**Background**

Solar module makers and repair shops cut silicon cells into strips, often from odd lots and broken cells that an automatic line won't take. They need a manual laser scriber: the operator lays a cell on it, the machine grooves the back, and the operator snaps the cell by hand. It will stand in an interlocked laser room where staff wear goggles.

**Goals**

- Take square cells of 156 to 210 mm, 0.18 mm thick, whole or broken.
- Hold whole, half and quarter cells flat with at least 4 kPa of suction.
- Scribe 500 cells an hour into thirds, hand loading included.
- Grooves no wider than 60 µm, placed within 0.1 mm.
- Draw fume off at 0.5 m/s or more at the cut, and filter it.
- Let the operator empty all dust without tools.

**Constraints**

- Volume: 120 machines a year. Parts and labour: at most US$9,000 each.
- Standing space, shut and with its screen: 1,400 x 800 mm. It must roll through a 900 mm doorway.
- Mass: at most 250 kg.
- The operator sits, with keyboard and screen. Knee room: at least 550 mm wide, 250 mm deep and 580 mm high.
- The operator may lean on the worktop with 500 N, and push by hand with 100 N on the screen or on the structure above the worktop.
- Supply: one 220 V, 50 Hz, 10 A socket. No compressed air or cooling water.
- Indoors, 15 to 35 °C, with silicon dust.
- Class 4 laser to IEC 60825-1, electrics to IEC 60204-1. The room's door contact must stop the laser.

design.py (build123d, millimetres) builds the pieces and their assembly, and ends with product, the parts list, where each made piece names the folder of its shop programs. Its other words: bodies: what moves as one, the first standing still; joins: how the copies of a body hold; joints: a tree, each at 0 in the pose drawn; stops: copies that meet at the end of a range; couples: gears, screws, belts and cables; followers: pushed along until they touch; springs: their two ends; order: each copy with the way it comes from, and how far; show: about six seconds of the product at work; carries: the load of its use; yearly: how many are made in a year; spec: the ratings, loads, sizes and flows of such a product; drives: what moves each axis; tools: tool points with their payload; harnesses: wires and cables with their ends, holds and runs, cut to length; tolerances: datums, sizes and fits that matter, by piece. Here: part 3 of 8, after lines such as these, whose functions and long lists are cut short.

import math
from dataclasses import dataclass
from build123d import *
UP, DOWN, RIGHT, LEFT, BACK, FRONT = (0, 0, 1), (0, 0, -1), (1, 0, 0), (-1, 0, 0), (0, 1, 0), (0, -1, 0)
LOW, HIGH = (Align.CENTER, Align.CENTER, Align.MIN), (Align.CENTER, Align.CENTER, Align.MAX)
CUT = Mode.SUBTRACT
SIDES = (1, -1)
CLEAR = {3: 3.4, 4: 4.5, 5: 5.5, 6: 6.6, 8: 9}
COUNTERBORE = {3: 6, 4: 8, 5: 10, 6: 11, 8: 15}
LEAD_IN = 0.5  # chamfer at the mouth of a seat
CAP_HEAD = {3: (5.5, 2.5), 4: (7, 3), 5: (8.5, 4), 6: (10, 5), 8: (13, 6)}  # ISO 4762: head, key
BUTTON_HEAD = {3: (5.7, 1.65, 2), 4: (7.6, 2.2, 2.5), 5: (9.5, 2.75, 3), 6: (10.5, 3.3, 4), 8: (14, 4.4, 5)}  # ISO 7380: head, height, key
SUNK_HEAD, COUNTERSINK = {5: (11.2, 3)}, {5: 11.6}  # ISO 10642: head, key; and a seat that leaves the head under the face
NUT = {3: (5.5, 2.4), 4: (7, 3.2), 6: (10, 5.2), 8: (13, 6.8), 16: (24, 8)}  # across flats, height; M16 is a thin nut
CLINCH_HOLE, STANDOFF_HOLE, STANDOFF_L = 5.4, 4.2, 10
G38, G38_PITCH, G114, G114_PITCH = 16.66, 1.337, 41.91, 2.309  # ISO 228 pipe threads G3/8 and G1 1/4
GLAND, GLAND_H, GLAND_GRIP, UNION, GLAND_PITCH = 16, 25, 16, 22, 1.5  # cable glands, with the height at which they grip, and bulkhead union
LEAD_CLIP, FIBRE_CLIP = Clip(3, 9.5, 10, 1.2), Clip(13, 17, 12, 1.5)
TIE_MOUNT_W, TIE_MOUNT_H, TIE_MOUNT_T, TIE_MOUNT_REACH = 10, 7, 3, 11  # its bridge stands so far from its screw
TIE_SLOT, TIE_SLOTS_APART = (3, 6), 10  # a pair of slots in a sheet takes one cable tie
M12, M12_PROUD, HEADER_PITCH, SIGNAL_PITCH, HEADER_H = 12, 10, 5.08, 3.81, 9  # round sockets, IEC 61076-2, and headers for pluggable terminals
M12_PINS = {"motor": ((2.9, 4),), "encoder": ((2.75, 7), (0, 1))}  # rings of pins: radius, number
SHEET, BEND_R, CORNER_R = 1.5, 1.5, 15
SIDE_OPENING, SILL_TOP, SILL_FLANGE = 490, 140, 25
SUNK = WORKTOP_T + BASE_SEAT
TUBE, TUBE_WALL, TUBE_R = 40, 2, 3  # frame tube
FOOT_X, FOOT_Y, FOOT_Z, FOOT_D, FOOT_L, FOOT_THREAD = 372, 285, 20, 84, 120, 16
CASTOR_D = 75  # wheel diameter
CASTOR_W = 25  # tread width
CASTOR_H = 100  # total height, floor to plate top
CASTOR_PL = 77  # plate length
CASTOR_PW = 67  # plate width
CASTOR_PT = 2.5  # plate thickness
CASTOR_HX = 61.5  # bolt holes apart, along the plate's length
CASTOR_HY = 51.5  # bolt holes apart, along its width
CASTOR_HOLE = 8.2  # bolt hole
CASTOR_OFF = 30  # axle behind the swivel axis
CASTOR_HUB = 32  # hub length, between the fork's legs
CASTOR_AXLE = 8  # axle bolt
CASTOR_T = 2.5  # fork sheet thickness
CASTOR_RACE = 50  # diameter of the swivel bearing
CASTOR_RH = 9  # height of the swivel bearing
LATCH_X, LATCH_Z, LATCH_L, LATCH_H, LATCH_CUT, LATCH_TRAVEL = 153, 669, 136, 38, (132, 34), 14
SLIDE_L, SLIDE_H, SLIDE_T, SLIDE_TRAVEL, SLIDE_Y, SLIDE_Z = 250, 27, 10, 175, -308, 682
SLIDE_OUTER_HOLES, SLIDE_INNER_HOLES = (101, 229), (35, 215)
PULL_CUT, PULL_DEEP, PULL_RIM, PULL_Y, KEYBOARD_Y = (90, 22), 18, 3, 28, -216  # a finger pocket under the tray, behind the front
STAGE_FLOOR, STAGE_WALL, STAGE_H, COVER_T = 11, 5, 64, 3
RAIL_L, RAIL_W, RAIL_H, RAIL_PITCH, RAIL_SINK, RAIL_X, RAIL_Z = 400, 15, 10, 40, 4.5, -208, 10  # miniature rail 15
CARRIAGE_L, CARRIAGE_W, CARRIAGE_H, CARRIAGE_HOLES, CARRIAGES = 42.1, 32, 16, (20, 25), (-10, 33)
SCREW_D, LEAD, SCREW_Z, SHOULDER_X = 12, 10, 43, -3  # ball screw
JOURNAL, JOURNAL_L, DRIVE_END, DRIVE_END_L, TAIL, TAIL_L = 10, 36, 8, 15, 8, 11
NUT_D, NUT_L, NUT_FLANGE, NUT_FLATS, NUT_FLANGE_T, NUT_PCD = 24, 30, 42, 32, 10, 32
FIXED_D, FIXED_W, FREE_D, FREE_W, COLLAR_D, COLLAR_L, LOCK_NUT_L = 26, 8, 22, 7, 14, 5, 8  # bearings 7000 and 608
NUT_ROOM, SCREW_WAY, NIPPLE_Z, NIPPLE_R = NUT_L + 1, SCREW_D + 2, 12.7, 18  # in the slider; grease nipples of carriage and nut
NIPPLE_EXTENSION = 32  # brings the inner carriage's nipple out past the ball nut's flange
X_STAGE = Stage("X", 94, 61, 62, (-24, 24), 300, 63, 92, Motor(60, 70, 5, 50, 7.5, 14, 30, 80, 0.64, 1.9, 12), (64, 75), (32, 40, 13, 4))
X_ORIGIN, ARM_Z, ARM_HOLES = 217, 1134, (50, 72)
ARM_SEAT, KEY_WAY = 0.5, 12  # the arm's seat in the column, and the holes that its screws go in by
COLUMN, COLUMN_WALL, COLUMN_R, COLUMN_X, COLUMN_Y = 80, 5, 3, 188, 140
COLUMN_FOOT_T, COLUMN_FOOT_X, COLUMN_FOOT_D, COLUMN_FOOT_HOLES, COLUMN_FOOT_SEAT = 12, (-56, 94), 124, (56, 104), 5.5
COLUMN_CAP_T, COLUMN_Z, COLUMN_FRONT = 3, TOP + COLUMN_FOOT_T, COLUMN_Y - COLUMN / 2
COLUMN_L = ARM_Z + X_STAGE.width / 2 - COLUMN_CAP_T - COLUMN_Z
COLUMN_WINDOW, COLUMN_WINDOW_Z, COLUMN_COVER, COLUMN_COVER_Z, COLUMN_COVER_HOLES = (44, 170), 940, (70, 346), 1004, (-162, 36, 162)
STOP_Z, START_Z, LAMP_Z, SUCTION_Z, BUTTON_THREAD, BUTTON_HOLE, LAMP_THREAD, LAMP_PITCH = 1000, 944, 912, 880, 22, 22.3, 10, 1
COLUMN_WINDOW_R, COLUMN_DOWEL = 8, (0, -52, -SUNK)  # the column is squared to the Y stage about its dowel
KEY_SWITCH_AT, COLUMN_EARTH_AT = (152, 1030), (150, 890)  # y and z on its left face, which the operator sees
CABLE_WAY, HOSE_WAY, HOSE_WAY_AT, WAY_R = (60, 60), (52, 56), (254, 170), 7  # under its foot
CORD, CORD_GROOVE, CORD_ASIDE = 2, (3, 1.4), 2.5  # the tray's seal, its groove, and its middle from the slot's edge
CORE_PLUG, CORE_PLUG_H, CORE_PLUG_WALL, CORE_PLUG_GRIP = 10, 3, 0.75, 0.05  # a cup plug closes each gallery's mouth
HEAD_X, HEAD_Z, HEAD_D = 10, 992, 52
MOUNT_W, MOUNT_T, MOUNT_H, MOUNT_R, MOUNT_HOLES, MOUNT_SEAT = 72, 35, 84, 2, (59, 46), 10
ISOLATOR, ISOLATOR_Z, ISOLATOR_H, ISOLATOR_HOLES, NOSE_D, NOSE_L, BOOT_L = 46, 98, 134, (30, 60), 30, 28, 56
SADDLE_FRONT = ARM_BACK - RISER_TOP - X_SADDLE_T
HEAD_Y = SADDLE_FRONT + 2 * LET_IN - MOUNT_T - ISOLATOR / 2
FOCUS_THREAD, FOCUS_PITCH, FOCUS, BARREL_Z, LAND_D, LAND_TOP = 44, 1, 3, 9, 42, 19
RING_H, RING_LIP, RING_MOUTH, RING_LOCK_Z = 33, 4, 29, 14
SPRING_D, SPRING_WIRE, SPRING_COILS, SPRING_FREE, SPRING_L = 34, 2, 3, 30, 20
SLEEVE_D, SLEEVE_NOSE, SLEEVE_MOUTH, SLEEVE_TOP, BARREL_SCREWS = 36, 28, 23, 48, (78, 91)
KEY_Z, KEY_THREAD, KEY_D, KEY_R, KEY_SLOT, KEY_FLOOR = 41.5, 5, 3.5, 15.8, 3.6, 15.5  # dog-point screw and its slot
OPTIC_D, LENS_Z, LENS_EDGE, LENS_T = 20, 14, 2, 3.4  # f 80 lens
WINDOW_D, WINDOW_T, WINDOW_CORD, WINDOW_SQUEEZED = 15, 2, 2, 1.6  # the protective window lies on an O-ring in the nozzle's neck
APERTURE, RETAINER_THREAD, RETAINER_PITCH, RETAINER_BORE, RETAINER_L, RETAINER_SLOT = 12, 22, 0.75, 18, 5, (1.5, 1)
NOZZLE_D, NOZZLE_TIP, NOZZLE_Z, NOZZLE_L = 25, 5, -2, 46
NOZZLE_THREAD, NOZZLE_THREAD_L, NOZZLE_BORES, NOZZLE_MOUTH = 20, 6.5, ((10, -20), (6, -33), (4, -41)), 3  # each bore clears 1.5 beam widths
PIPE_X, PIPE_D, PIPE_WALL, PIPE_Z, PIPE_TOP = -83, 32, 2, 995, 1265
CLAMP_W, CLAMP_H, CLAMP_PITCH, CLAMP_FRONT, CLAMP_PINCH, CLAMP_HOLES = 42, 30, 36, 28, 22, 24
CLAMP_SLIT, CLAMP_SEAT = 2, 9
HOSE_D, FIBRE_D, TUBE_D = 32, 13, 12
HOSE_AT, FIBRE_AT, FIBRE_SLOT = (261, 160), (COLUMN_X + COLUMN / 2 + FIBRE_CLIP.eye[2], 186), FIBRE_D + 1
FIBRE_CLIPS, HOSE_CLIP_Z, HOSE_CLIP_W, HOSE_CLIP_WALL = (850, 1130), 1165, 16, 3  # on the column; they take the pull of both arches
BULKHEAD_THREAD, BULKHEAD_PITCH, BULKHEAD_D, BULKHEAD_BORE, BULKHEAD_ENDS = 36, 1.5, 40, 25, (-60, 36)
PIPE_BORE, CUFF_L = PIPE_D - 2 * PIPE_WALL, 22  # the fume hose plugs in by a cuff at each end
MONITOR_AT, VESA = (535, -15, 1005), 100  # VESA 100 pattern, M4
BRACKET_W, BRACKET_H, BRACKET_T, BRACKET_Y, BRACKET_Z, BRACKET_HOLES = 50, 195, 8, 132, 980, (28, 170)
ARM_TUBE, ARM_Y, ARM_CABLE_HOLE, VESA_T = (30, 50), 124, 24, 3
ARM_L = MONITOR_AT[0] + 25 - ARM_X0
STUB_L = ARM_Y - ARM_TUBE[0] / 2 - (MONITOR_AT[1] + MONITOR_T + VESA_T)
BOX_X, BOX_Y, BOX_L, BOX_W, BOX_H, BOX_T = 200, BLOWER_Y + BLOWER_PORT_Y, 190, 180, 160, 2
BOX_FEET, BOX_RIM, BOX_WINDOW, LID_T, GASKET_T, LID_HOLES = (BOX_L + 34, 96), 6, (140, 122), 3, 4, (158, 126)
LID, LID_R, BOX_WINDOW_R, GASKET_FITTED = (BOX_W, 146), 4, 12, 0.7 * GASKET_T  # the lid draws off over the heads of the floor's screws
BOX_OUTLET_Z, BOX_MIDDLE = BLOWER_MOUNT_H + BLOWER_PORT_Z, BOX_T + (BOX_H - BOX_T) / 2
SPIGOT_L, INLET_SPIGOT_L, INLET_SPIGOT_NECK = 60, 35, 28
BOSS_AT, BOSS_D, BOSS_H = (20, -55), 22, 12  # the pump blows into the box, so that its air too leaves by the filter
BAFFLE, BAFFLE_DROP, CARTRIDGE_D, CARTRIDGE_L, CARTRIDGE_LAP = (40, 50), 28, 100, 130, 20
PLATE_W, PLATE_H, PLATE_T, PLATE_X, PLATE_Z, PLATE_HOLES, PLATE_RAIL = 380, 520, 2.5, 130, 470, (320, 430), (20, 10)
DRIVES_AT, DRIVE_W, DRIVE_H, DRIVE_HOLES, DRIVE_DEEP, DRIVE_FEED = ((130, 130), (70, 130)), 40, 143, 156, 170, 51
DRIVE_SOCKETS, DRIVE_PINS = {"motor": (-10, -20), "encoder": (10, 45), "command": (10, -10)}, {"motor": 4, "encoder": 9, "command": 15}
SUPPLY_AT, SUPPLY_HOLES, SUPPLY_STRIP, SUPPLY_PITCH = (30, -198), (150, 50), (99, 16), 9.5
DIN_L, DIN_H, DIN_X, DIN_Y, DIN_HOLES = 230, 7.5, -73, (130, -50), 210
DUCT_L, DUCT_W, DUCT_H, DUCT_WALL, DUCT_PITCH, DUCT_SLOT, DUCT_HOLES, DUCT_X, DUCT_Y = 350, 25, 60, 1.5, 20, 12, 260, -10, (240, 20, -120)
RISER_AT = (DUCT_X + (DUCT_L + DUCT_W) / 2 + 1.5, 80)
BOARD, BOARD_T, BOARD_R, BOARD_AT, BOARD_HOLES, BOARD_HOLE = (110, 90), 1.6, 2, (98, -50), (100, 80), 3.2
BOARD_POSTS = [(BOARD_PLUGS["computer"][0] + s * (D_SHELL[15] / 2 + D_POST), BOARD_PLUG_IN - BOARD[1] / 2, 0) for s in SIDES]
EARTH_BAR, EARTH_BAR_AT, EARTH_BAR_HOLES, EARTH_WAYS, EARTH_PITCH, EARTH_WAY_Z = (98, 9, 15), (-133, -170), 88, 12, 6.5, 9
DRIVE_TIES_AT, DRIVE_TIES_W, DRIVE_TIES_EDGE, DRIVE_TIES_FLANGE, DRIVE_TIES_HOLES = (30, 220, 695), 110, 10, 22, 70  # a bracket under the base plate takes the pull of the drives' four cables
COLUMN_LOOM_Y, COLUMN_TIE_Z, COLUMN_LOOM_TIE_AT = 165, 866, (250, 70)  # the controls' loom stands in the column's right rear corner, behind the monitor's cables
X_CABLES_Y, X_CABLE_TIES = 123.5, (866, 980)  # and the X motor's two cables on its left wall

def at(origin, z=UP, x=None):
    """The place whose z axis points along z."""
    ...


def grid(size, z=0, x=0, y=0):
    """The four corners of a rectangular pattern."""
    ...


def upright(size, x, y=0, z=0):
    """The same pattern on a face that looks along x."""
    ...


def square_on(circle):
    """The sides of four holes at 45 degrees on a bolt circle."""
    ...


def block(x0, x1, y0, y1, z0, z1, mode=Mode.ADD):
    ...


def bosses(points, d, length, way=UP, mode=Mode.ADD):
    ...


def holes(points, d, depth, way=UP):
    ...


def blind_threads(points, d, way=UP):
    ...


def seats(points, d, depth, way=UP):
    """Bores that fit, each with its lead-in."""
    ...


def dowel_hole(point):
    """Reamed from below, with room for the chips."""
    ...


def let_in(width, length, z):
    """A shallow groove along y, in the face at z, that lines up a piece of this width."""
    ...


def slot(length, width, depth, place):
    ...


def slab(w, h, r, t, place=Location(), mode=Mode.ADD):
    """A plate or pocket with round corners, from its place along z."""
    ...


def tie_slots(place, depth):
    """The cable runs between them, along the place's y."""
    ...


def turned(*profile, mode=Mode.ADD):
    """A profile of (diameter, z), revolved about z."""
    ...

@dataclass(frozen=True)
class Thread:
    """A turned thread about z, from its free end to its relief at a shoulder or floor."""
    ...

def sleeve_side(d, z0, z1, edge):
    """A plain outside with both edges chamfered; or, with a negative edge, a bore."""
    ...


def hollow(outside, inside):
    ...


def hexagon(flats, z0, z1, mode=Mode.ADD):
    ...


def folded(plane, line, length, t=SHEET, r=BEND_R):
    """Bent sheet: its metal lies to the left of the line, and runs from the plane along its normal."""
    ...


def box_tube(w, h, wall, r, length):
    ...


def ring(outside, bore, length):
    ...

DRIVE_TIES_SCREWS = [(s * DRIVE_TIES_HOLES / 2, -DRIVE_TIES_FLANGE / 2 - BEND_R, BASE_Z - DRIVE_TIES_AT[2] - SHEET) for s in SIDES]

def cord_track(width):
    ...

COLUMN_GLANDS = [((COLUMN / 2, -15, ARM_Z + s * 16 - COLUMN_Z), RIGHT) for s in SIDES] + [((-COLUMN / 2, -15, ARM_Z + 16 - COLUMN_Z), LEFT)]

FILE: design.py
BUTTON_POINTS = [(0, -COLUMN / 2, z - COLUMN_Z) for z in (SUCTION_Z, START_Z, STOP_Z)]
LAMP_POINT, COLUMN_WINDOW_AT = (0, -COLUMN / 2, LAMP_Z - COLUMN_Z), (0, COLUMN / 2, COLUMN_WINDOW_Z - COLUMN_Z)
KEY_SWITCH_POINT, COLUMN_EARTH_POINT = ((-COLUMN / 2, y - COLUMN_Y, z - COLUMN_Z) for y, z in (KEY_SWITCH_AT, COLUMN_EARTH_AT))
COLUMN_COVER_POINTS = [(0, COLUMN / 2, COLUMN_COVER_Z + z - COLUMN_Z) for z in COLUMN_COVER_HOLES]
BRACKET_POINTS = upright(BRACKET_HOLES, COLUMN / 2, BRACKET_Y - COLUMN_Y, BRACKET_Z - COLUMN_Z)
ARM_CABLE_POINT = (COLUMN / 2, ARM_Y - COLUMN_Y, MONITOR_AT[2] - COLUMN_Z)
ARM_LEDGE = ARM_Z - X_STAGE.width / 2 - COLUMN_Z
FIBRE_CLIP_POINTS = [(COLUMN / 2, FIBRE_AT[1] - FIBRE_CLIP.reach - COLUMN_Y, z - COLUMN_Z) for z in FIBRE_CLIPS]
COLUMN_TIE_POINTS = [(COLUMN / 2, y - COLUMN_Y, COLUMN_TIE_Z + TIE_MOUNT_REACH - COLUMN_Z) for y in (COLUMN_LOOM_Y, ARM_Y)]
X_CABLE_TIE_POINTS = [(-COLUMN / 2, X_CABLES_Y - COLUMN_Y, z + TIE_MOUNT_REACH - COLUMN_Z) for z in X_CABLE_TIES]
HOSE_CLIP_POINT = (COLUMN / 2, HOSE_AT[1] - COLUMN_Y, HOSE_CLIP_Z - COLUMN_Z)
BULKHEAD_POINT, FIBRE_POINT = ((x - COLUMN_X, y - COLUMN_Y, -SUNK) for x, y in (HOSE_AT, FIBRE_AT))


def arm_holes(y):
    return [(x, y, z) for x, z, _ in grid(ARM_HOLES, y=ARM_Z - COLUMN_Z)]


def make_column():
    """The arm stands level on the ledge of its milled seat."""
    half = COLUMN / 2
    with BuildPart() as column:
        add(box_tube(COLUMN, COLUMN, COLUMN_WALL, COLUMN_R, COLUMN_L))
        block(-half, half, -half, ARM_SEAT - half, ARM_LEDGE, COLUMN_L, CUT)
        holes(BUTTON_POINTS, BUTTON_HOLE, COLUMN_WALL, BACK)
        holes([LAMP_POINT], LAMP_THREAD, COLUMN_WALL, BACK)
        holes([KEY_SWITCH_POINT], BUTTON_HOLE, COLUMN_WALL, RIGHT)
        holes([COLUMN_EARTH_POINT, *X_CABLE_TIE_POINTS], 4, COLUMN_WALL, RIGHT)
        holes(arm_holes(-half), CLEAR[6], COLUMN_WALL, BACK)
        holes(arm_holes(half), KEY_WAY, COLUMN_WALL, FRONT)
        slab(*COLUMN_WINDOW, COLUMN_WINDOW_R, COLUMN_WALL, at(COLUMN_WINDOW_AT, FRONT), CUT)
        holes(COLUMN_COVER_POINTS, 4, COLUMN_WALL, FRONT)
        holes(BRACKET_POINTS, 5, COLUMN_WALL, LEFT)
        holes([*FIBRE_CLIP_POINTS, HOSE_CLIP_POINT, *COLUMN_TIE_POINTS], 4, COLUMN_WALL, LEFT)
        holes([ARM_CABLE_POINT], ARM_CABLE_HOLE, COLUMN_WALL, LEFT)
        for mouth, way in COLUMN_GLANDS:
            holes([mouth], GLAND, COLUMN_WALL, tuple(-Vector(way)))
    return column.part


def make_column_foot():
    """The fibre slides in sideways, by the slot at the rear."""
    (x0, x1), (fibre_x, fibre_y, _), t = COLUMN_FOOT_X, FIBRE_POINT, COLUMN_FOOT_T + SUNK
    with BuildPart() as foot:
        slab(x1 - x0, COLUMN_FOOT_D, COLUMN_R, t, Pos((x0 + x1) / 2, 0, -SUNK))
        slab(*CABLE_WAY, WAY_R, t, Pos(0, 0, -SUNK), CUT)
        holes(grid(COLUMN_FOOT_HOLES, -SUNK), CLEAR[6], t)
        holes(grid(COLUMN_FOOT_HOLES, COLUMN_FOOT_SEAT), COUNTERBORE[6], t)
        holes([BULKHEAD_POINT], BULKHEAD_THREAD, t)
        holes([FIBRE_POINT], FIBRE_SLOT, t)
        block(fibre_x - FIBRE_SLOT / 2, fibre_x + FIBRE_SLOT / 2, fibre_y, COLUMN_FOOT_D / 2, -SUNK, COLUMN_FOOT_T, CUT)
        dowel_hole(COLUMN_DOWEL)
    return foot.part


def make_column_cap():
    with BuildPart() as cap:
        slab(COLUMN - 4, COLUMN - 4, COLUMN_R, COLUMN_CAP_T)
    return cap.part


def make_column_cover():
    with BuildPart() as cover:
        slab(*COLUMN_COVER, 3, COVER_T)
        holes([(0, y, 0) for y in COLUMN_COVER_HOLES], CLEAR[4], COVER_T)
    return cover.part


BULKHEAD_NECK = Thread(BULKHEAD_THREAD, BULKHEAD_PITCH, -COLUMN_FOOT_T, 0)
BULKHEAD_OUTSIDE = [
    (HOSE_D - 2, BULKHEAD_ENDS[0]), (HOSE_D, BULKHEAD_ENDS[0] + 3), (HOSE_D, -COLUMN_FOOT_T), BULKHEAD_NECK, *sleeve_side(BULKHEAD_D, 0, 6, 0.5), (HOSE_D, 6), (HOSE_D, BULKHEAD_ENDS[1]),
]
CUFF_FLOOR = BULKHEAD_ENDS[1] - CUFF_L - 2
BULKHEAD_INSIDE = [(BULKHEAD_BORE, BULKHEAD_ENDS[0]), (BULKHEAD_BORE, CUFF_FLOOR), (PIPE_BORE, CUFF_FLOOR), (PIPE_BORE, BULKHEAD_ENDS[1] - LEAD_IN), (PIPE_BORE + 2 * LEAD_IN, BULKHEAD_ENDS[1])]


def make_hose_bulkhead():
    """Takes the fume hose's cuff above the column's foot, and the down hose below the base plate."""
    with BuildPart() as bulkhead:
        hollow(BULKHEAD_OUTSIDE, BULKHEAD_INSIDE)
    return bulkhead.part


def make_bracket_plate():
    with BuildPart() as plate:
        slab(BRACKET_W, BRACKET_H, 8, BRACKET_T)
        holes(grid(BRACKET_HOLES), CLEAR[5], BRACKET_T)
        holes([(ARM_Y - BRACKET_Y, MONITOR_AT[2] - BRACKET_Z, 0)], ARM_CABLE_HOLE + 1, BRACKET_T)
    return plate.part


def make_bracket_arm():
    return box_tube(*ARM_TUBE, TUBE_WALL, TUBE_R, ARM_L)


def make_bracket_stub():
    return box_tube(*ARM_TUBE, TUBE_WALL, TUBE_R, STUB_L)


def make_monitor_plate():
    with BuildPart() as plate:
        slab(VESA + 20, VESA + 20, 8, VESA_T)
        holes(grid((VESA, VESA)), CLEAR[4], VESA_T)
        holes([(0, 0, 0)], 6, VESA_T)  # vents the stub
    return plate.part


# ---------------------------------------------------------------- Head and fume pipe


def make_head_mount():
    with BuildPart() as mount:
        slab(MOUNT_W, MOUNT_H, MOUNT_R, MOUNT_T)
        let_in(ISOLATOR, MOUNT_H, MOUNT_T)
        holes(grid(MOUNT_HOLES), CLEAR[5], MOUNT_T)
        holes(grid(MOUNT_HOLES, MOUNT_SEAT), COUNTERBORE[5], MOUNT_T)
        holes(grid(ISOLATOR_HOLES), CLEAR[4], MOUNT_T)
        holes(grid(ISOLATOR_HOLES), COUNTERBORE[4], MOUNT_T - MOUNT_SEAT)
    return mount.part


BARREL_THREAD, SPRING_SEAT = Thread(FOCUS_THREAD, FOCUS_PITCH, LAND_TOP, RING_H + FOCUS), SLEEVE_TOP + SPRING_L
BARREL_OUTSIDE = [(LAND_D - 1, BARREL_Z), (LAND_D, BARREL_Z + 0.5), (LAND_D, LAND_TOP), BARREL_THREAD, *sleeve_side(HEAD_D, BARREL_THREAD.end, ISOLATOR_Z, 0.5)]
BARREL_INSIDE = [
    (SLEEVE_D + 2 * LEAD_IN, BARREL_Z), (SLEEVE_D, BARREL_Z + LEAD_IN), (SLEEVE_D, SPRING_SEAT), (NOSE_D, SPRING_SEAT), (NOSE_D, ISOLATOR_Z - LEAD_IN), (NOSE_D + 2 * LEAD_IN, ISOLATOR_Z),
]


def make_lens_barrel():
    """Centres the lens sleeve on the nose of the laser's output head; the focus lock bears on the land under its thread."""
    with BuildPart() as barrel:
        hollow(BARREL_OUTSIDE, BARREL_INSIDE)
        holes([(0, 0, z) for z in BARREL_SCREWS], 4, HEAD_D, BACK)
        holes([(0, 0, KEY_Z)], KEY_THREAD, HEAD_D, BACK)
    return barrel.part


RING_THREAD = Thread(FOCUS_THREAD, FOCUS_PITCH, RING_H, RING_LIP, male=False, relief=(LAND_TOP - RING_LIP) / FOCUS_PITCH)
RING_OUTSIDE = [(HEAD_D - 5, 0), (HEAD_D, 2.5), (HEAD_D, RING_H - 0.5), (HEAD_D - 1, RING_H)]
RING_INSIDE = [(RING_MOUTH, 0), (RING_MOUTH, RING_LIP), RING_THREAD]


def make_focus_ring():
    with BuildPart() as part:
        hollow(RING_OUTSIDE, RING_INSIDE)
        holes([(0, 0, RING_LOCK_Z)], 3, HEAD_D, BACK)
    return part.part


SLEEVE_FIT, OPTIC_SEAT, LENS_RELIEF = SLEEVE_D - 0.05, OPTIC_D + 0.1, (RETAINER_BORE, LENS_Z - 1)
NOZZLE_SOCKET = Thread(NOZZLE_THREAD, 1, NOZZLE_Z, NOZZLE_Z + NOZZLE_THREAD_L + 1, male=False)
RETAINER_SOCKET = Thread(RETAINER_THREAD, RETAINER_PITCH, LENS_Z + 10, LENS_Z + 1.5, male=False)
SLEEVE_OUTSIDE = [(SLEEVE_NOSE - 1, NOZZLE_Z), (SLEEVE_NOSE, NOZZLE_Z + 0.5), (SLEEVE_NOSE, RING_LIP), *sleeve_side(SLEEVE_FIT, RING_LIP, SLEEVE_TOP, LEAD_IN)]
SLEEVE_INSIDE = [
    NOZZLE_SOCKET, (APERTURE, NOZZLE_SOCKET.end), (APERTURE, LENS_RELIEF[1]), LENS_RELIEF, (LENS_RELIEF[0], LENS_Z), (OPTIC_SEAT, LENS_Z), (OPTIC_SEAT, RETAINER_SOCKET.end),
    RETAINER_SOCKET, (SLEEVE_MOUTH, RETAINER_SOCKET.start), (SLEEVE_MOUTH, SLEEVE_TOP),
]


def make_lens_sleeve():
    with BuildPart() as sleeve:
        hollow(SLEEVE_OUTSIDE, SLEEVE_INSIDE)
        slot(2 * FOCUS + KEY_D, KEY_SLOT, SLEEVE_D / 2 - KEY_FLOOR, at((0, KEY_FLOOR, KEY_Z), BACK, UP))  # ends the travel both ways
    return sleeve.part


def make_focus_spring():
    return ring(SPRING_D, SPRING_D - 2 * SPRING_WIRE, SPRING_L)


RETAINER = Thread(RETAINER_THREAD, RETAINER_PITCH, 0, RETAINER_L, relief=0)
RETAINER_INSIDE = [(RETAINER_BORE, 0), (RETAINER_BORE, RETAINER_L)]


def make_lens_retainer():
    with BuildPart() as retainer:
        hollow([RETAINER], RETAINER_INSIDE)
        slot(2 * RETAINER_THREAD, *RETAINER_SLOT, at((0, 0, RETAINER_L), DOWN))
    return retainer.part


NOZZLE_NECK = Thread(NOZZLE_THREAD, 1, NOZZLE_THREAD_L, 0, relief=1.5)
NOZZLE_OUTSIDE = [(NOZZLE_TIP, -NOZZLE_L), (NOZZLE_D, -3), (NOZZLE_D, 0), NOZZLE_NECK]
WINDOW_Z = NOZZLE_SOCKET.end - WINDOW_T
WINDOW_FLOOR = WINDOW_Z - WINDOW_SQUEEZED - NOZZLE_Z
NOZZLE_INSIDE = [(NOZZLE_MOUTH, -NOZZLE_L), (NOZZLE_MOUTH, WINDOW_FLOOR), (WINDOW_D + 0.2, WINDOW_FLOOR), (WINDOW_D + 0.2, NOZZLE_THREAD_L)]


def make_nozzle():
    """Unscrewed by hand, it brings the protective window out with it."""
    with BuildPart() as nozzle:
        hollow(NOZZLE_OUTSIDE, NOZZLE_INSIDE)
        for d, z in NOZZLE_BORES:  # drilled in steps round the narrowing beam
            turned((0, z - d / 2 / math.tan(math.radians(70))), (d, z), (d, NOZZLE_THREAD_L), (0, NOZZLE_THREAD_L), mode=CUT)
    return nozzle.part


CLAMP_BACK = SADDLE_FRONT - HEAD_Y
CLAMP_TAPS = [(s * CLAMP_HOLES / 2, CLAMP_BACK, 0) for s in SIDES]


def make_pipe_clamp():
    """A slit block; its screw squeezes the fume pipe at any height."""
    with BuildPart() as clamp:
        slab(CLAMP_W, CLAMP_BACK + CLAMP_FRONT, MOUNT_R, CLAMP_H, Pos(0, (CLAMP_BACK - CLAMP_FRONT) / 2, -CLAMP_H / 2))
        seats([(0, 0, CLAMP_H / 2)], PIPE_D, CLAMP_H, DOWN)
        block(-CLAMP_SLIT / 2, CLAMP_SLIT / 2, -CLAMP_FRONT, 0, -CLAMP_H / 2, CLAMP_H / 2, CUT)
        blind_threads([(CLAMP_SLIT / 2, -CLAMP_PINCH, 0)], 4, RIGHT)
        holes([(0, -CLAMP_PINCH, 0)], CLEAR[4], CLAMP_W, LEFT)
        holes([(-CLAMP_SEAT, -CLAMP_PINCH, 0)], COUNTERBORE[4], CLAMP_W, LEFT)
        blind_threads(CLAMP_TAPS, 4, FRONT)
    return clamp.part


PIPE_OUTSIDE, PIPE_INSIDE = sleeve_side(PIPE_D, 0, PIPE_TOP - PIPE_Z, LEAD_IN), sleeve_side(PIPE_BORE, 0, PIPE_TOP - PIPE_Z, -LEAD_IN)


def make_fume_pipe():
    with BuildPart() as pipe:
        hollow(PIPE_OUTSIDE, PIPE_INSIDE)
    return pipe.part


# ---------------------------------------------------------------- Dust box and electrical plate

BOX_TOP = BOX_T + BOX_H
BOX_INLET = (HOSE_AT[0] - BOX_X, HOSE_AT[1] - BOX_Y, BOX_TOP)
BOSS_POINT = (*BOSS_AT, BOX_TOP)


def make_dust_box_floor():
    with BuildPart() as floor:
        slab(BOX_FEET[0] + 20, BOX_W + 10, 3, BOX_T)
        holes(grid(BOX_FEET), CLEAR[6], BOX_T)
    return floor.part


def make_dust_box_shell():
    y = BOX_W / 2
    with BuildPart() as shell:
        folded(Plane.YZ.offset(-BOX_L / 2), [(y, BOX_T), (y, BOX_TOP), (-y, BOX_TOP), (-y, BOX_T)], BOX_L, BOX_T, BOX_T)
        holes([BOX_INLET], INLET_SPIGOT_NECK + 0.2, BOX_T, DOWN)
        holes([BOSS_POINT], BOSS_D + 0.2, BOX_T, DOWN)
    return shell.part


def make_dust_box_baffle():
    """Breaks the jet from the inlet, and keeps it from the filter and the settled dust."""
    x = BAFFLE[0] / 2
    with BuildPart() as baffle:
        folded(Plane.XZ.offset(-BAFFLE[1] / 2), [(-x, BAFFLE_DROP), (-x, 0), (x, 0)], BAFFLE[1], BOX_T, BOX_T)
    return baffle.part


def make_dust_box_back():
    with BuildPart() as back:
        slab(BOX_W - 2 * BOX_T, BOX_H - BOX_T, BOX_T, BOX_T)
        holes([(0, BOX_OUTLET_Z - BOX_MIDDLE, 0)], HOSE_D + 0.2, BOX_T)
    return back.part


def make_dust_box_rim():
    with BuildPart() as rim:
        slab(BOX_W - 2 * BOX_T, BOX_H - BOX_T, BOX_T, BOX_RIM)
        slab(*BOX_WINDOW, BOX_WINDOW_R, BOX_RIM, mode=CUT)
    return rim.part


def make_dust_box_gasket():
    with BuildPart() as gasket:
        slab(*LID, LID_R, GASKET_T)
        slab(*BOX_WINDOW, BOX_WINDOW_R, GASKET_T, mode=CUT)
        holes(grid(LID_HOLES), WELD_STUD_SEAT, GASKET_T)
    return gasket.part


def make_dust_box_lid():
    with BuildPart() as lid:
        slab(*LID, LID_R, LID_T)
        holes(grid(LID_HOLES), CLEAR[5], LID_T)
    return lid.part


def make_outlet_spigot():
    return ring(HOSE_D, HOSE_D - 2 * TUBE_WALL, SPIGOT_L)


INLET_SPIGOT_OUTSIDE = [(INLET_SPIGOT_NECK, -BOX_T), (INLET_SPIGOT_NECK, 0), (HOSE_D, 0), (HOSE_D, INLET_SPIGOT_L - 3), (HOSE_D - 2, INLET_SPIGOT_L)]
INLET_SPIGOT_INSIDE = [(BULKHEAD_BORE, -BOX_T), (BULKHEAD_BORE, INLET_SPIGOT_L)]


def make_inlet_spigot():
    """It has the same bore as the fume line's bulkhead."""
    with BuildPart() as spigot:
        hollow(INLET_SPIGOT_OUTSIDE, INLET_SPIGOT_INSIDE)
    return spigot.part


BOSS_OUTSIDE = [(BOSS_D, -BOX_T), (BOSS_D, 0), *sleeve_side(30, 0, BOSS_H, 0.5)]


def make_exhaust_boss():
    with BuildPart() as boss:
        hollow(BOSS_OUTSIDE, [(G38, -BOX_T), (G38, BOSS_H)])
    return boss.part


DRIVE_SCREWS = [(x, y + s * DRIVE_HOLES / 2, 0) for x, y in DRIVES_AT for s in SIDES]
DIN_SCREWS = [(DIN_X + s * DIN_HOLES / 2, y, 0) for y in DIN_Y for s in SIDES]
EARTH_BAR_SCREWS = [(EARTH_BAR_AT[0] + s * EARTH_BAR_HOLES / 2, EARTH_BAR_AT[1], 0) for s in SIDES]
DUCT_PLACES = [*[Pos(DUCT_X, y) for y in DUCT_Y], Location((*RISER_AT, 0), (0, 0, 90))]
DUCT_SCREWS = [tuple((place * Pos(s * DUCT_HOLES / 2, 0)).position) for place in DUCT_PLACES for s in SIDES]


def make_electrical_plate():
    """Its face lies on z = 0."""
    with BuildPart() as plate:
        slab(PLATE_W, PLATE_H, 3, -PLATE_T)
        holes(grid(PLATE_HOLES), 7, PLATE_T, DOWN)
        holes(DRIVE_SCREWS + DIN_SCREWS + DUCT_SCREWS + EARTH_BAR_SCREWS, 4, PLATE_T, DOWN)
        holes(grid(SUPPLY_HOLES, 0, *SUPPLY_AT), CLEAR[4], PLATE_T, DOWN)
        holes(grid(BOARD_HOLES, 0, *BOARD_AT), STANDOFF_HOLE, PLATE_T, DOWN)
    return plate.part


DRIVE_TIES = {  # each cable rises straight from its socket
    (axis, name): at((PLATE_X - x - DRIVE_SOCKETS[name][0] - DRIVE_TIES_AT[0], 0, 0), FRONT) for axis, (x, _) in zip("YX", DRIVES_AT) for name in ("motor", "encoder")
}


def make_tie_bracket():
    """Hangs from the base plate, behind the drives; the cables lie on y = 0."""
    top = DRIVE_TIES_SCREWS[0][2]
    with BuildPart() as bracket:
        folded(Plane.YZ.offset(-DRIVE_TIES_W / 2), [(-DRIVE_TIES_FLANGE, top), (0, top), (0, -DRIVE_TIES_EDGE)], DRIVE_TIES_W)
        holes(DRIVE_TIES_SCREWS, CLEAR[4], SHEET)
        for tie in DRIVE_TIES.values():
            tie_slots(tie, -SHEET)
    return bracket.part


def make_interface_board():
    with BuildPart() as board:
        slab(*BOARD, BOARD_R, BOARD_T)
        holes(grid(BOARD_HOLES) + BOARD_POSTS, BOARD_HOLE, BOARD_T)
    return board.part


# ---------------------------------------------------------------- Bought: fasteners and seals

LOCK_WASHER_T, LUG_T, LUG_L, LUG_BARREL, SEALING_WASHER = 0.9, 0.8, 17, 5, (9, 4.3, 0.8)
WELD_STUD_L, WELD_STUD_FLANGE, WELD_STUD_SEAT = 16, 1, 9  # an earth lug lies flat on the wide flange


def cap_screw(d, length):
    head, key = CAP_HEAD[d]
    with BuildPart() as screw:
        turned((0, -length), (d, -length), (d, 0), (head, 0), (head, 0.9 * d), (head - 0.2 * d, d), (0, d))
        hexagon(key, 0.45 * d, d, CUT)
    return screw.part

def button_screw(d, length):
    head, high, key = BUTTON_HEAD[d]
    with BuildPart() as screw:
        turned((0, -length), (d, -length), (d, 0), (head, 0), (head, 0.15 * high), (0.9 * head, 0.4 * high), (1.25 * key, high), (0, high))
        hexagon(key, 0.4 * high, high, CUT)
    return screw.part


def countersunk_screw(d, length):
    head, key = SUNK_HEAD[d]
    with BuildPart() as screw:
        turned((0, -length), (d, -length), (d, (d - head) / 2), (head, 0), (0, 0))
        hexagon(key, -0.4 * d, 0, CUT)
    return screw.part


def set_screw(d, length, tip=None):
    """tip: diameter and length of a dog point or a nylon pad."""
    with BuildPart() as screw:
        bosses([(0, 0, 0)], d, length - (tip[1] if tip else 0), DOWN)
        if tip:
            bosses([(0, 0, 0)], tip[0], length, DOWN)
        hexagon(d / 2, -d / 2, 0, CUT)
    return screw.part


def thumb_screw(d, length, head, high):
    with BuildPart() as screw:
        turned((0, -length), (d, -length), (d, 0), (head, 0), (head, high - 0.5), (head - 1, high), (0, high))
    return screw.part


def make_tray_screw():
    with BuildPart() as screw:
        turned((0, -12), (4, -12), (4, 0), (8, 0), (8, 6), (16, 6), (16, 9.5), (0, 9.5))
    return screw.part


def hex_nut(d, flats=None, high=None):
    with BuildPart() as nut:
        hexagon(flats or NUT[d][0], 0, high or NUT[d][1])
        holes([(0, 0, 0)], d, high or NUT[d][1])
    return nut.part


def lock_nut(d, high):
    """ISO 10511, with its nylon ring."""
    with BuildPart() as nut:
        add(hex_nut(d))
        turned((d, 0), (0.94 * NUT[d][0], 0), (0.94 * NUT[d][0], NUT[d][1]), (0.8 * NUT[d][0], high), (d, high))
    return nut.part


LOCK_NUT_FLATS = 16
LOCK_NUT_PORT = (0, LOCK_NUT_FLATS / 2, LOCK_NUT_L / 2)


def make_screw_lock_nut():
    with BuildPart() as nut:
        add(hex_nut(JOURNAL, LOCK_NUT_FLATS, LOCK_NUT_L))
        holes([LOCK_NUT_PORT], 3, LOCK_NUT_FLATS / 2, FRONT)
    return nut.part


def make_clinch_nut():
    with BuildPart() as nut:
        turned((4, -0.9), (CLINCH_HOLE, -0.9), (CLINCH_HOLE, 0), (7.9, 0), (7.9, 2), (4, 2))
    return nut.part


def make_weld_stud():
    with BuildPart() as stud:
        bosses([(0, 0, 0)], WELD_STUD_SEAT, WELD_STUD_FLANGE)
        bosses([(0, 0, 0)], 4, WELD_STUD_L)
    return stud.part


def make_knurled_nut():
    with BuildPart() as nut:
        turned((4, 0), (8, 0), (8, 5.2), (16, 5.2), (16, 9.2), (4, 9.2))
    return nut.part


def pin(d, length):
    with BuildPart() as part:
        bosses([(0, 0, 0)], d, length)
    return part.part


def dowel(d, length):
    with BuildPart() as part:
        hollow(sleeve_side(d, 0, length, d / 10), [(0, 0), (0, length)])
    return part.part


def make_grease_nipple():
    with BuildPart() as nipple:
        turned((1, -3), (3, -3), (3, 0), (2.5, 0), (2.5, 2.5), (3.5, 3), (3.5, 4), (2.5, 4.5), (1, 4.5))
        hexagon(4, 0, 1.5)
    return nipple.part


def make_nipple_extension():
    with BuildPart() as extension:
        hexagon(4, 0, NIPPLE_EXTENSION)
        bosses([(0, 0, 0)], 3, 3, DOWN)
        holes([(0, 0, NIPPLE_EXTENSION)], 3, 4, DOWN)
        holes([(0, 0, -3)], 1, NIPPLE_EXTENSION)
    return extension.part


def p_clip(clip):
    _, reach, high = clip.eye
    with BuildPart() as part:
        with BuildSketch(Plane.YZ):
            Polygon((-clip.width / 2, 0), (reach, 0), (reach, 2 * clip.wall), (-clip.width / 2, 2 * clip.wall), align=None)
            with Locations((reach, high)):
                Circle(high)
                Circle(clip.d / 2, mode=CUT)
        extrude(amount=clip.width / 2, both=True)
        fillet(part.edges().filter_by(Axis.Z).group_by(Axis.Y)[0], 0.4 * clip.width)
        holes([(0, 0, 0)], CLEAR[4], 2 * clip.wall)
    return part.part


def make_tie_mount():
    """Its screw stands on the z axis; the cable runs along y over the bridge, and the tie goes through it."""
    half = TIE_MOUNT_W / 2
    with BuildPart() as mount:
        slab(TIE_MOUNT_W, TIE_MOUNT_REACH + TIE_MOUNT_W, 1, TIE_MOUNT_T, Pos(0, TIE_MOUNT_REACH / 2))
        slab(TIE_MOUNT_W, TIE_MOUNT_W, 1, TIE_MOUNT_H, Pos(0, TIE_MOUNT_REACH))
        slab(*TIE_SLOT[::-1], 0.5, TIE_MOUNT_W, at((-half, TIE_MOUNT_REACH, TIE_MOUNT_H / 2), RIGHT), CUT)
        holes([(0, 0, 0)], CLEAR[4], TIE_MOUNT_T)
    return mount.part


def make_hose_clip():
    high = HOSE_AT[0] - COLUMN_X - COLUMN / 2
    with BuildPart() as clip:
        with BuildSketch(Plane.YZ):
            Rectangle(HOSE_CLIP_W, high, align=LOW[1:])
            with Locations((0, high)):
                Circle(HOSE_D / 2 + HOSE_CLIP_WALL)
                Circle(HOSE_D / 2, mode=CUT)
                Rectangle(0.8 * HOSE_D, HOSE_D, align=LOW[1:], mode=CUT)
        extrude(amount=HOSE_CLIP_W / 2, both=True)
        holes([(0, 0, 0)], CLEAR[4], high)
        holes([(0, 0, HOSE_CLIP_WALL)], COUNTERBORE[4], high)
    return clip.part


def o_ring(bore, cord):
    with BuildPart() as part:
        Torus((bore + cord) / 2, cord / 2)
    return part.part


def make_tray_seal():
    """A ring of sponge cord, soft enough for thumb screws."""
    with BuildPart() as seal:
        extrude(cord_track(CORD), CORD)
        chamfer(seal.edges().filter_by(Plane.XY), 0.3 * CORD)
    return seal.part


def make_core_plug():
    with BuildPart() as plug:
        bosses([(0, 0, 0)], CORE_PLUG + CORE_PLUG_GRIP, CORE_PLUG_H)
        holes([(0, 0, 0)], CORE_PLUG - 2 * CORE_PLUG_WALL, CORE_PLUG_H - CORE_PLUG_WALL)
    return plug.part


def make_lock_washer():
    with BuildPart() as washer:
        add(ring(7.6, 4.1, LOCK_WASHER_T))
        block(0, 4, -0.15, 0.15, 0, LOCK_WASHER_T, CUT)
    return washer.part


def make_earth_lug():
    with BuildPart() as lug:
        add(ring(8.5, 4.3, LUG_T))
        block(-2, 2, 3, 8, 0, LUG_T)
        bosses([(0, 7, LUG_BARREL / 2)], LUG_BARREL, LUG_L - 7, BACK)
    return lug.part


def make_cable_bush():
    with BuildPart() as bush:
        turned((20, 2), (ARM_CABLE_HOLE + 4, 2), (ARM_CABLE_HOLE + 4, 0), (ARM_CABLE_HOLE + 0.6, 0), (ARM_CABLE_HOLE + 0.6, -COLUMN_WALL), (ARM_CABLE_HOLE - 1, -14), (20, -14))
        block(0, ARM_CABLE_HOLE, -0.1, 0.1, -14, 2, CUT)  # it opens to go over cables with their plugs
    return bush.part


def make_tail_clip():
    with BuildPart() as clip:
        add(ring(12, 6, 0.7))
        block(0, 6, -2.65, 2.65, 0, 0.7, CUT)
    return clip.part


def cable_gland(bore):
    with BuildPart() as gland:
        turned((0, -8), (GLAND, -8), (GLAND, 0), (15.2, 0), (15.2, 5.5), (21.2, 5.5), (21.2, 19), (15.2, GLAND_H), (0, GLAND_H))
        hexagon(19, 0, 3.5)
        holes([(0, 0, -8)], bore, 33)
    return gland.part


# ---------------------------------------------------------------- Bought: cabinet fittings


def make_levelling_foot():
    with BuildPart() as foot:
        turned((0, 0), (FOOT_D, 0), (FOOT_D, 6), (FOOT_D - 8, 11), (34, 25), (FOOT_THREAD, 27), (FOOT_THREAD, FOOT_L), (0, FOOT_L))
        hexagon(19, 25, 33)
    return foot.part


def make_castor_plate():
    with BuildPart() as plate:
        with Locations((0, 0, -CASTOR_PT / 2)):
            Box(CASTOR_PL, CASTOR_PW, CASTOR_PT)
        fillet(plate.edges().filter_by(Axis.Z), 2.5 * CASTOR_PT)
        with GridLocations(CASTOR_HX, CASTOR_HY, 2, 2):
            Hole(CASTOR_HOLE / 2)
        with Locations((0, 0, -CASTOR_PT)):  # upper ball race
            Cone(0.36 * CASTOR_RACE, 0.46 * CASTOR_RACE, 0.45 * CASTOR_RH, rotation=(180, 0, 0), align=(Align.CENTER, Align.CENTER, Align.MIN))
        floor = CASTOR_PT + CASTOR_RH + CASTOR_T
        bosses([(0, 0, 0)], CASTOR_AXLE + 2, floor + 0.2, DOWN)  # king pin, riveted under the fork
        with Locations((0, 0, -floor - 0.2)):
            Cone(0.8 * CASTOR_AXLE + 1, 0.6 * CASTOR_AXLE, 0.3 * CASTOR_AXLE, rotation=(180, 0, 0), align=(Align.CENTER, Align.CENTER, Align.MIN))
        Cylinder(0.8 * CASTOR_AXLE, CASTOR_PT, mode=Mode.SUBTRACT)  # the pin's head lies sunk in the plate
    return plate.part


def make_castor_fork():
    top, axle = -CASTOR_PT - CASTOR_RH, CASTOR_D / 2 - CASTOR_H
    with BuildPart() as fork:
        with BuildSketch(Plane.YZ):  # bent sheet: a crown and two legs
            with Locations((0, top - CASTOR_H)):
                RectangleRounded(CASTOR_HUB + 2 * CASTOR_T, 2 * CASTOR_H, 2.5 * CASTOR_T)
                RectangleRounded(CASTOR_HUB, 2 * CASTOR_H - 2 * CASTOR_T, 1.5 * CASTOR_T, mode=Mode.SUBTRACT)
        extrude(amount=2 * CASTOR_D, both=True)
        with BuildSketch(Plane.XZ):  # outline from the side
            with Locations((-CASTOR_OFF, axle)):
                Circle(1.3 * CASTOR_AXLE)
            with Locations((0, top - CASTOR_RH / 2)):
                Rectangle(CASTOR_RACE, CASTOR_RH)
            make_hull()
        extrude(amount=CASTOR_D, both=True, mode=Mode.INTERSECT)
        with Locations((0, 0, top)):  # lower ball race
            Cone(CASTOR_RACE / 2, 0.46 * CASTOR_RACE, 0.5 * CASTOR_RH, align=(Align.CENTER, Align.CENTER, Align.MIN))
        with Locations((0, 0, top)):
            Cylinder(CASTOR_AXLE / 2 + 1.1, 3 * CASTOR_RH, mode=Mode.SUBTRACT)
        with Locations(Location((-CASTOR_OFF, 0, axle), (90, 0, 0))):
            Cylinder(CASTOR_AXLE / 2, CASTOR_HUB + 2 * CASTOR_T + 1.6 * CASTOR_AXLE)
        for side in (-1, 1):  # bolt head and nut
            with BuildSketch(Plane((-CASTOR_OFF, side * (CASTOR_HUB / 2 + CASTOR_T), axle), (1, 0, 0), (0, side, 0))):
                RegularPolygon(0.8 * CASTOR_AXLE, 6, major_radius=False)
            extrude(amount=0.65 * CASTOR_AXLE)
    return fork.part


def make_castor_wheel():
    with BuildPart() as wheel:
        with Locations(Location((-CASTOR_OFF, 0, CASTOR_D / 2 - CASTOR_H), (90, 0, 0))):
            Cylinder(CASTOR_D / 2, CASTOR_W)
        fillet(wheel.edges().filter_by(GeomType.CIRCLE), 0.16 * CASTOR_W)
        for side in (-1, 1):
            with Locations(Location((-CASTOR_OFF, side * CASTOR_W / 2, CASTOR_D / 2 - CASTOR_H), (90, 0, 0))):
                Cylinder(0.38 * CASTOR_D, 0.06 * CASTOR_W, mode=Mode.SUBTRACT)  # the rim lies in from the tread
                Cylinder(0.33 * CASTOR_D, 0.6 * CASTOR_W, mode=Mode.SUBTRACT)
        with Locations(Location((-CASTOR_OFF, 0, CASTOR_D / 2 - CASTOR_H), (90, 0, 0))):
            Cylinder(0.9 * CASTOR_AXLE + 2, CASTOR_HUB - 0.4)
            Cylinder(CASTOR_AXLE / 2 + 0.1, 2 * CASTOR_HUB, mode=Mode.SUBTRACT)
    return wheel.part


LATCH_WINDOW = LATCH_L - 16
LATCH_REACH = SIDE_OPENING / 2 + 9 - LATCH_X


def make_latch_housing():
    """Goes in from outside, bolt first; two barbs spring out behind the sheet."""
    side = LATCH_CUT[1] / 2 - 0.1
    with BuildPart() as housing:
        slab(LATCH_L, LATCH_H, 3, 1.5)
        slab(LATCH_CUT[0] - 0.2, 2 * side, 2, -4)
        slab(LATCH_CUT[0] - 4, 2 * side, 2, -16)
        with BuildSketch(Plane.YZ.offset(-50)):
            Polygon((side + 0.6, -SHEET), (-side - 0.6, -SHEET), (-side, -6), (side, -6), align=None)
        extrude(amount=20)
        block(-LATCH_WINDOW / 2, LATCH_WINDOW / 2, -13, 13, -14, 2, CUT)
        block(-LATCH_WINDOW / 2, LATCH_WINDOW / 2, -15.5, 15.5, -14, 0, CUT)
        block(0, LATCH_L, -10, 10, -6, -SHEET, CUT)
    return housing.part


def make_latch_bolt():
    x0, x1 = LATCH_TRAVEL - LATCH_WINDOW / 2, LATCH_WINDOW / 2
    with BuildPart() as bolt:
        block(x0, x1, -12.8, 12.8, -13.9, 0.5)
        block(x0, x1, -14.6, 14.6, -13.9, -0.1)
        block(x1, LATCH_REACH, -9.8, 9.8, -5.8, -SHEET - 0.05)
        slab(56, 21, 3, 13, Pos(x1 - 33, 0, -12), CUT)  # finger pocket
    return bolt.part


def make_slide_outer():
    lug = SLIDE_L - 6 - SLIDE_TRAVEL
    with BuildPart() as rail:
        block(0, SLIDE_L, -SLIDE_H / 2, SLIDE_H / 2, 0, SLIDE_T - 1)
        block(0, SLIDE_L - 2, -10, 10, 2.5, SLIDE_T, CUT)
        block(0, SLIDE_L - 2, -12, 12, 5.95, 8.05, CUT)  # the ball tracks
        for s in SIDES:
            block(lug - 4, lug, s * 5, s * 10, 2.5, 5.5)
        holes([(x, 0, 0) for x in SLIDE_OUTER_HOLES], 4, 2.5)
    return rail.part


def make_slide_inner():
    with BuildPart() as rail:
        block(0, SLIDE_L - 2, -9.8, 9.8, 6, SLIDE_T)
        block(0, SLIDE_L - 2, -11.95, 11.95, 6, 8)
        for s in SIDES:
            block(SLIDE_L - 6, SLIDE_L - 2, s * 5, s * 9, 3, 6)
        holes([(x, 0, 6) for x in SLIDE_INNER_HOLES], 4, 4)
    return rail.part


def make_drawer_pull():
    """Goes in from below; two barbs spring out over the sheet."""
    w, h = (size - 0.2 for size in PULL_CUT)
    with BuildPart() as pull:
        slab(*(size + 2 * PULL_RIM for size in PULL_CUT), 4, -SHEET)
        slab(w, h, 2, PULL_DEEP)
        with BuildSketch(Plane.YZ):
            Polygon((-h / 2 - 0.6, SHEET), (h / 2 + 0.6, SHEET), (h / 2, 6), (-h / 2, 6), align=None)
        extrude(amount=10, both=True)
        slab(w - 3, h - 3, 1, PULL_DEEP, Pos(0, 0, -SHEET), CUT)
    return pull.part


def make_keyboard():
    with BuildPart() as keyboard:
        slab(430, 130, 6, 14)
        with Locations((0, 0, 14)):
            with GridLocations(19, 19, 21, 6):
                Box(16, 16, 6, align=LOW)
    return keyboard.part


def make_mouse():
    with BuildPart() as mouse:
        slab(60, 105, 26, 32)
        fillet(mouse.edges().group_by(Axis.Z)[-1], 18)
    return mouse.part


# ---------------------------------------------------------------- Bought: guides and drives


def rail_section(play):
    w, n, h = RAIL_W / 2 + play, 6.3 + play, RAIL_H
    side = [(w, -play), (w, 0.45 * h), (n, 0.58 * h), (n, 0.68 * h), (w, 0.8 * h), (w, h + play)]
    with BuildSketch(Plane.YZ) as section:
        Polygon(*side, *[(-y, z) for y, z in side[::-1]], align=None)
    return section.sketch


def make_rail():
    with BuildPart() as rail:
        extrude(rail_section(0), RAIL_L / 2, both=True)
        with Locations((0, 0, RAIL_H)):
            with GridLocations(RAIL_PITCH, 1, RAIL_L // RAIL_PITCH, 1):
                CounterBoreHole(1.75, 3, RAIL_SINK)
    return rail.part


CARRIAGE_PORT, NUT_PORT = (CARRIAGE_L / 2, 0, NIPPLE_Z), (NIPPLE_R, 0, -NUT_FLANGE_T)


def make_carriage():
    with BuildPart() as carriage:
        block(-13.35, 13.35, -CARRIAGE_W / 2, CARRIAGE_W / 2, 4, CARRIAGE_H)
        block(-CARRIAGE_L / 2, CARRIAGE_L / 2, 0.5 - CARRIAGE_W / 2, CARRIAGE_W / 2 - 0.5, 4, CARRIAGE_H - 0.6)  # end caps and wipers
        extrude(rail_section(0.05), CARRIAGE_L, both=True, mode=CUT)
        holes(grid(CARRIAGE_HOLES, CARRIAGE_H), 3, 4, DOWN)
        holes([CARRIAGE_PORT], 3, 4, LEFT)
    return carriage.part


def ball_screw(stage):
    """Its shoulder lies on z = 0, the drive end above and the thread below."""
    tail, end = stage.far, JOURNAL_L + DRIVE_END_L
    groove = tail - FREE_W
    with BuildPart() as screw:
        turned(
            (0, tail - TAIL_L), (TAIL - 1, tail - TAIL_L), (TAIL, tail - TAIL_L + 0.5), (TAIL, groove - 0.75), (6, groove - 0.75), (6, groove), (TAIL, groove), (TAIL, tail), (SCREW_D, tail),
            (SCREW_D, 0), (JOURNAL, 0), (JOURNAL, JOURNAL_L), (DRIVE_END, JOURNAL_L), (DRIVE_END, end - 0.5), (DRIVE_END - 1, end), (0, end),
        )
    return screw.part


NUT_SEAT, COUPLING_SEAT = 5.5, 3


def make_ball_nut():
    with BuildPart() as nut:
        bosses([(0, 0, 0)], NUT_FLANGE, NUT_FLANGE_T, DOWN)
        block(-NUT_FLANGE, NUT_FLANGE, -NUT_FLATS / 2, NUT_FLATS / 2, -NUT_FLANGE_T, 0, Mode.INTERSECT)
        turned((0, 0), (NUT_D - 0.02, 0), (NUT_D - 0.02, NUT_L - 0.8), (NUT_D - 1.6, NUT_L), (0, NUT_L))
        holes([(0, 0, -NUT_FLANGE_T)], SCREW_D + 0.1, NUT_L + NUT_FLANGE_T)
        holes(grid(square_on(NUT_PCD)), CLEAR[4], NUT_FLANGE_T, DOWN)
        holes(grid(square_on(NUT_PCD), -NUT_SEAT), COUNTERBORE[4], NUT_FLANGE_T, DOWN)
        holes([NUT_PORT], 3, 4)
    return nut.part


def bearing_ring(bore, outside, split, width, inner):
    gap = 0 if inner else 0.05
    race = [(split + gap, 0), (split + gap, width / 2 - 1.5), (split + 3 + gap, width / 2), (split + gap, width / 2 + 1.5), (split + gap, width)]
    with BuildPart() as part:
        turned(*race, *[(bore if inner else outside, z) for z in (width, 0)])
    return part.part


def make_floating_outer_ring():
    with BuildPart() as part:
        add(ring(FREE_D, 12.6, FREE_W))
        holes([(0, 0, 0), (0, 0, FREE_W - 0.3)], 17.3, 0.3)  # the shields
    return part.part


def coupling_screws(stage, x):
    d, length, hub, _ = stage.coupling
    return [(x, d / 2 - 4.5, z) for z in (hub / 2, length - hub / 2)]


def coupling(stage):
    d, length, hub, screw = stage.coupling
    with BuildPart() as part:
        turned((DRIVE_END, 0), (d, 0), (d, length), (stage.motor.shaft, length), (stage.motor.shaft, length - hub), (16, length - hub), (16, hub), (DRIVE_END, hub))
        for k in range(4):  # the bellows
            z = hub + (k + 0.25) * (length - 2 * hub) / 4
            turned((d - 6, z), (d, z), (d, z + 1.2), (d - 6, z + 1.2), mode=CUT)
        for z in (0, length - hub):  # slits of the clamp hubs
            block(-0.5, 0.5, 0, d, z, z + hub, CUT)
        holes(coupling_screws(stage, 0), screw, d, LEFT)
        holes(coupling_screws(stage, 0), CLEAR[screw], d, RIGHT)
        holes(coupling_screws(stage, COUPLING_SEAT), CAP_HEAD[screw][0] + 0.4, d, RIGHT)
    return part.part


def motor_housing(motor):
    half, cover = motor.square / 2, 0.3 * motor.square
    with BuildPart() as housing:
        block(-half, half, -half, half, cover - motor.length, 0)
        chamfer(housing.edges().filter_by(Axis.Z), 0.06 * motor.square)
        holes(grid(square_on(motor.bolts)), CLEAR[motor.screw], motor.flange, DOWN)
        block(2 - half, half - 2, 2 - half, half - 2, -motor.length, cover - motor.length)  # encoder
        for x, y, _ in grid(square_on(motor.bolts)):  # room for the screws
            slab(20, 20, motor.screw, -motor.length, Pos(x + math.copysign(9.5 - motor.screw, x), y + math.copysign(9.5 - motor.screw, y), -motor.flange), CUT)
        bosses([(0, 0, 0)], motor.pilot - 0.02, 2.5)
        bosses(motor.plugs.values(), M12, M12_PROUD + 3, FRONT)
        holes(motor.plugs.values(), M12 - 3, M12_PROUD - 2, FRONT)
        for name, mouth in motor.plugs.items():
            with Locations(at(mouth, BACK) * Pos(0, 0, 2 - M12_PROUD)):
                for radius, count in M12_PINS[name]:
                    with PolarLocations(radius, count):
                        Cylinder(0.4, M12_PROUD - 3, align=LOW)
        holes([(0, 0, 3)], motor.shaft + 0.1, 3 + 0.75 * motor.length + 0.05, DOWN)
    return housing.part


def motor_shaft(motor):
    with BuildPart() as shaft:
        turned((0, -0.75 * motor.length), (motor.shaft, -0.75 * motor.length), (motor.shaft, motor.shaft_l - 0.5), (motor.shaft - 1, motor.shaft_l), (0, motor.shaft_l))
    return shaft.part
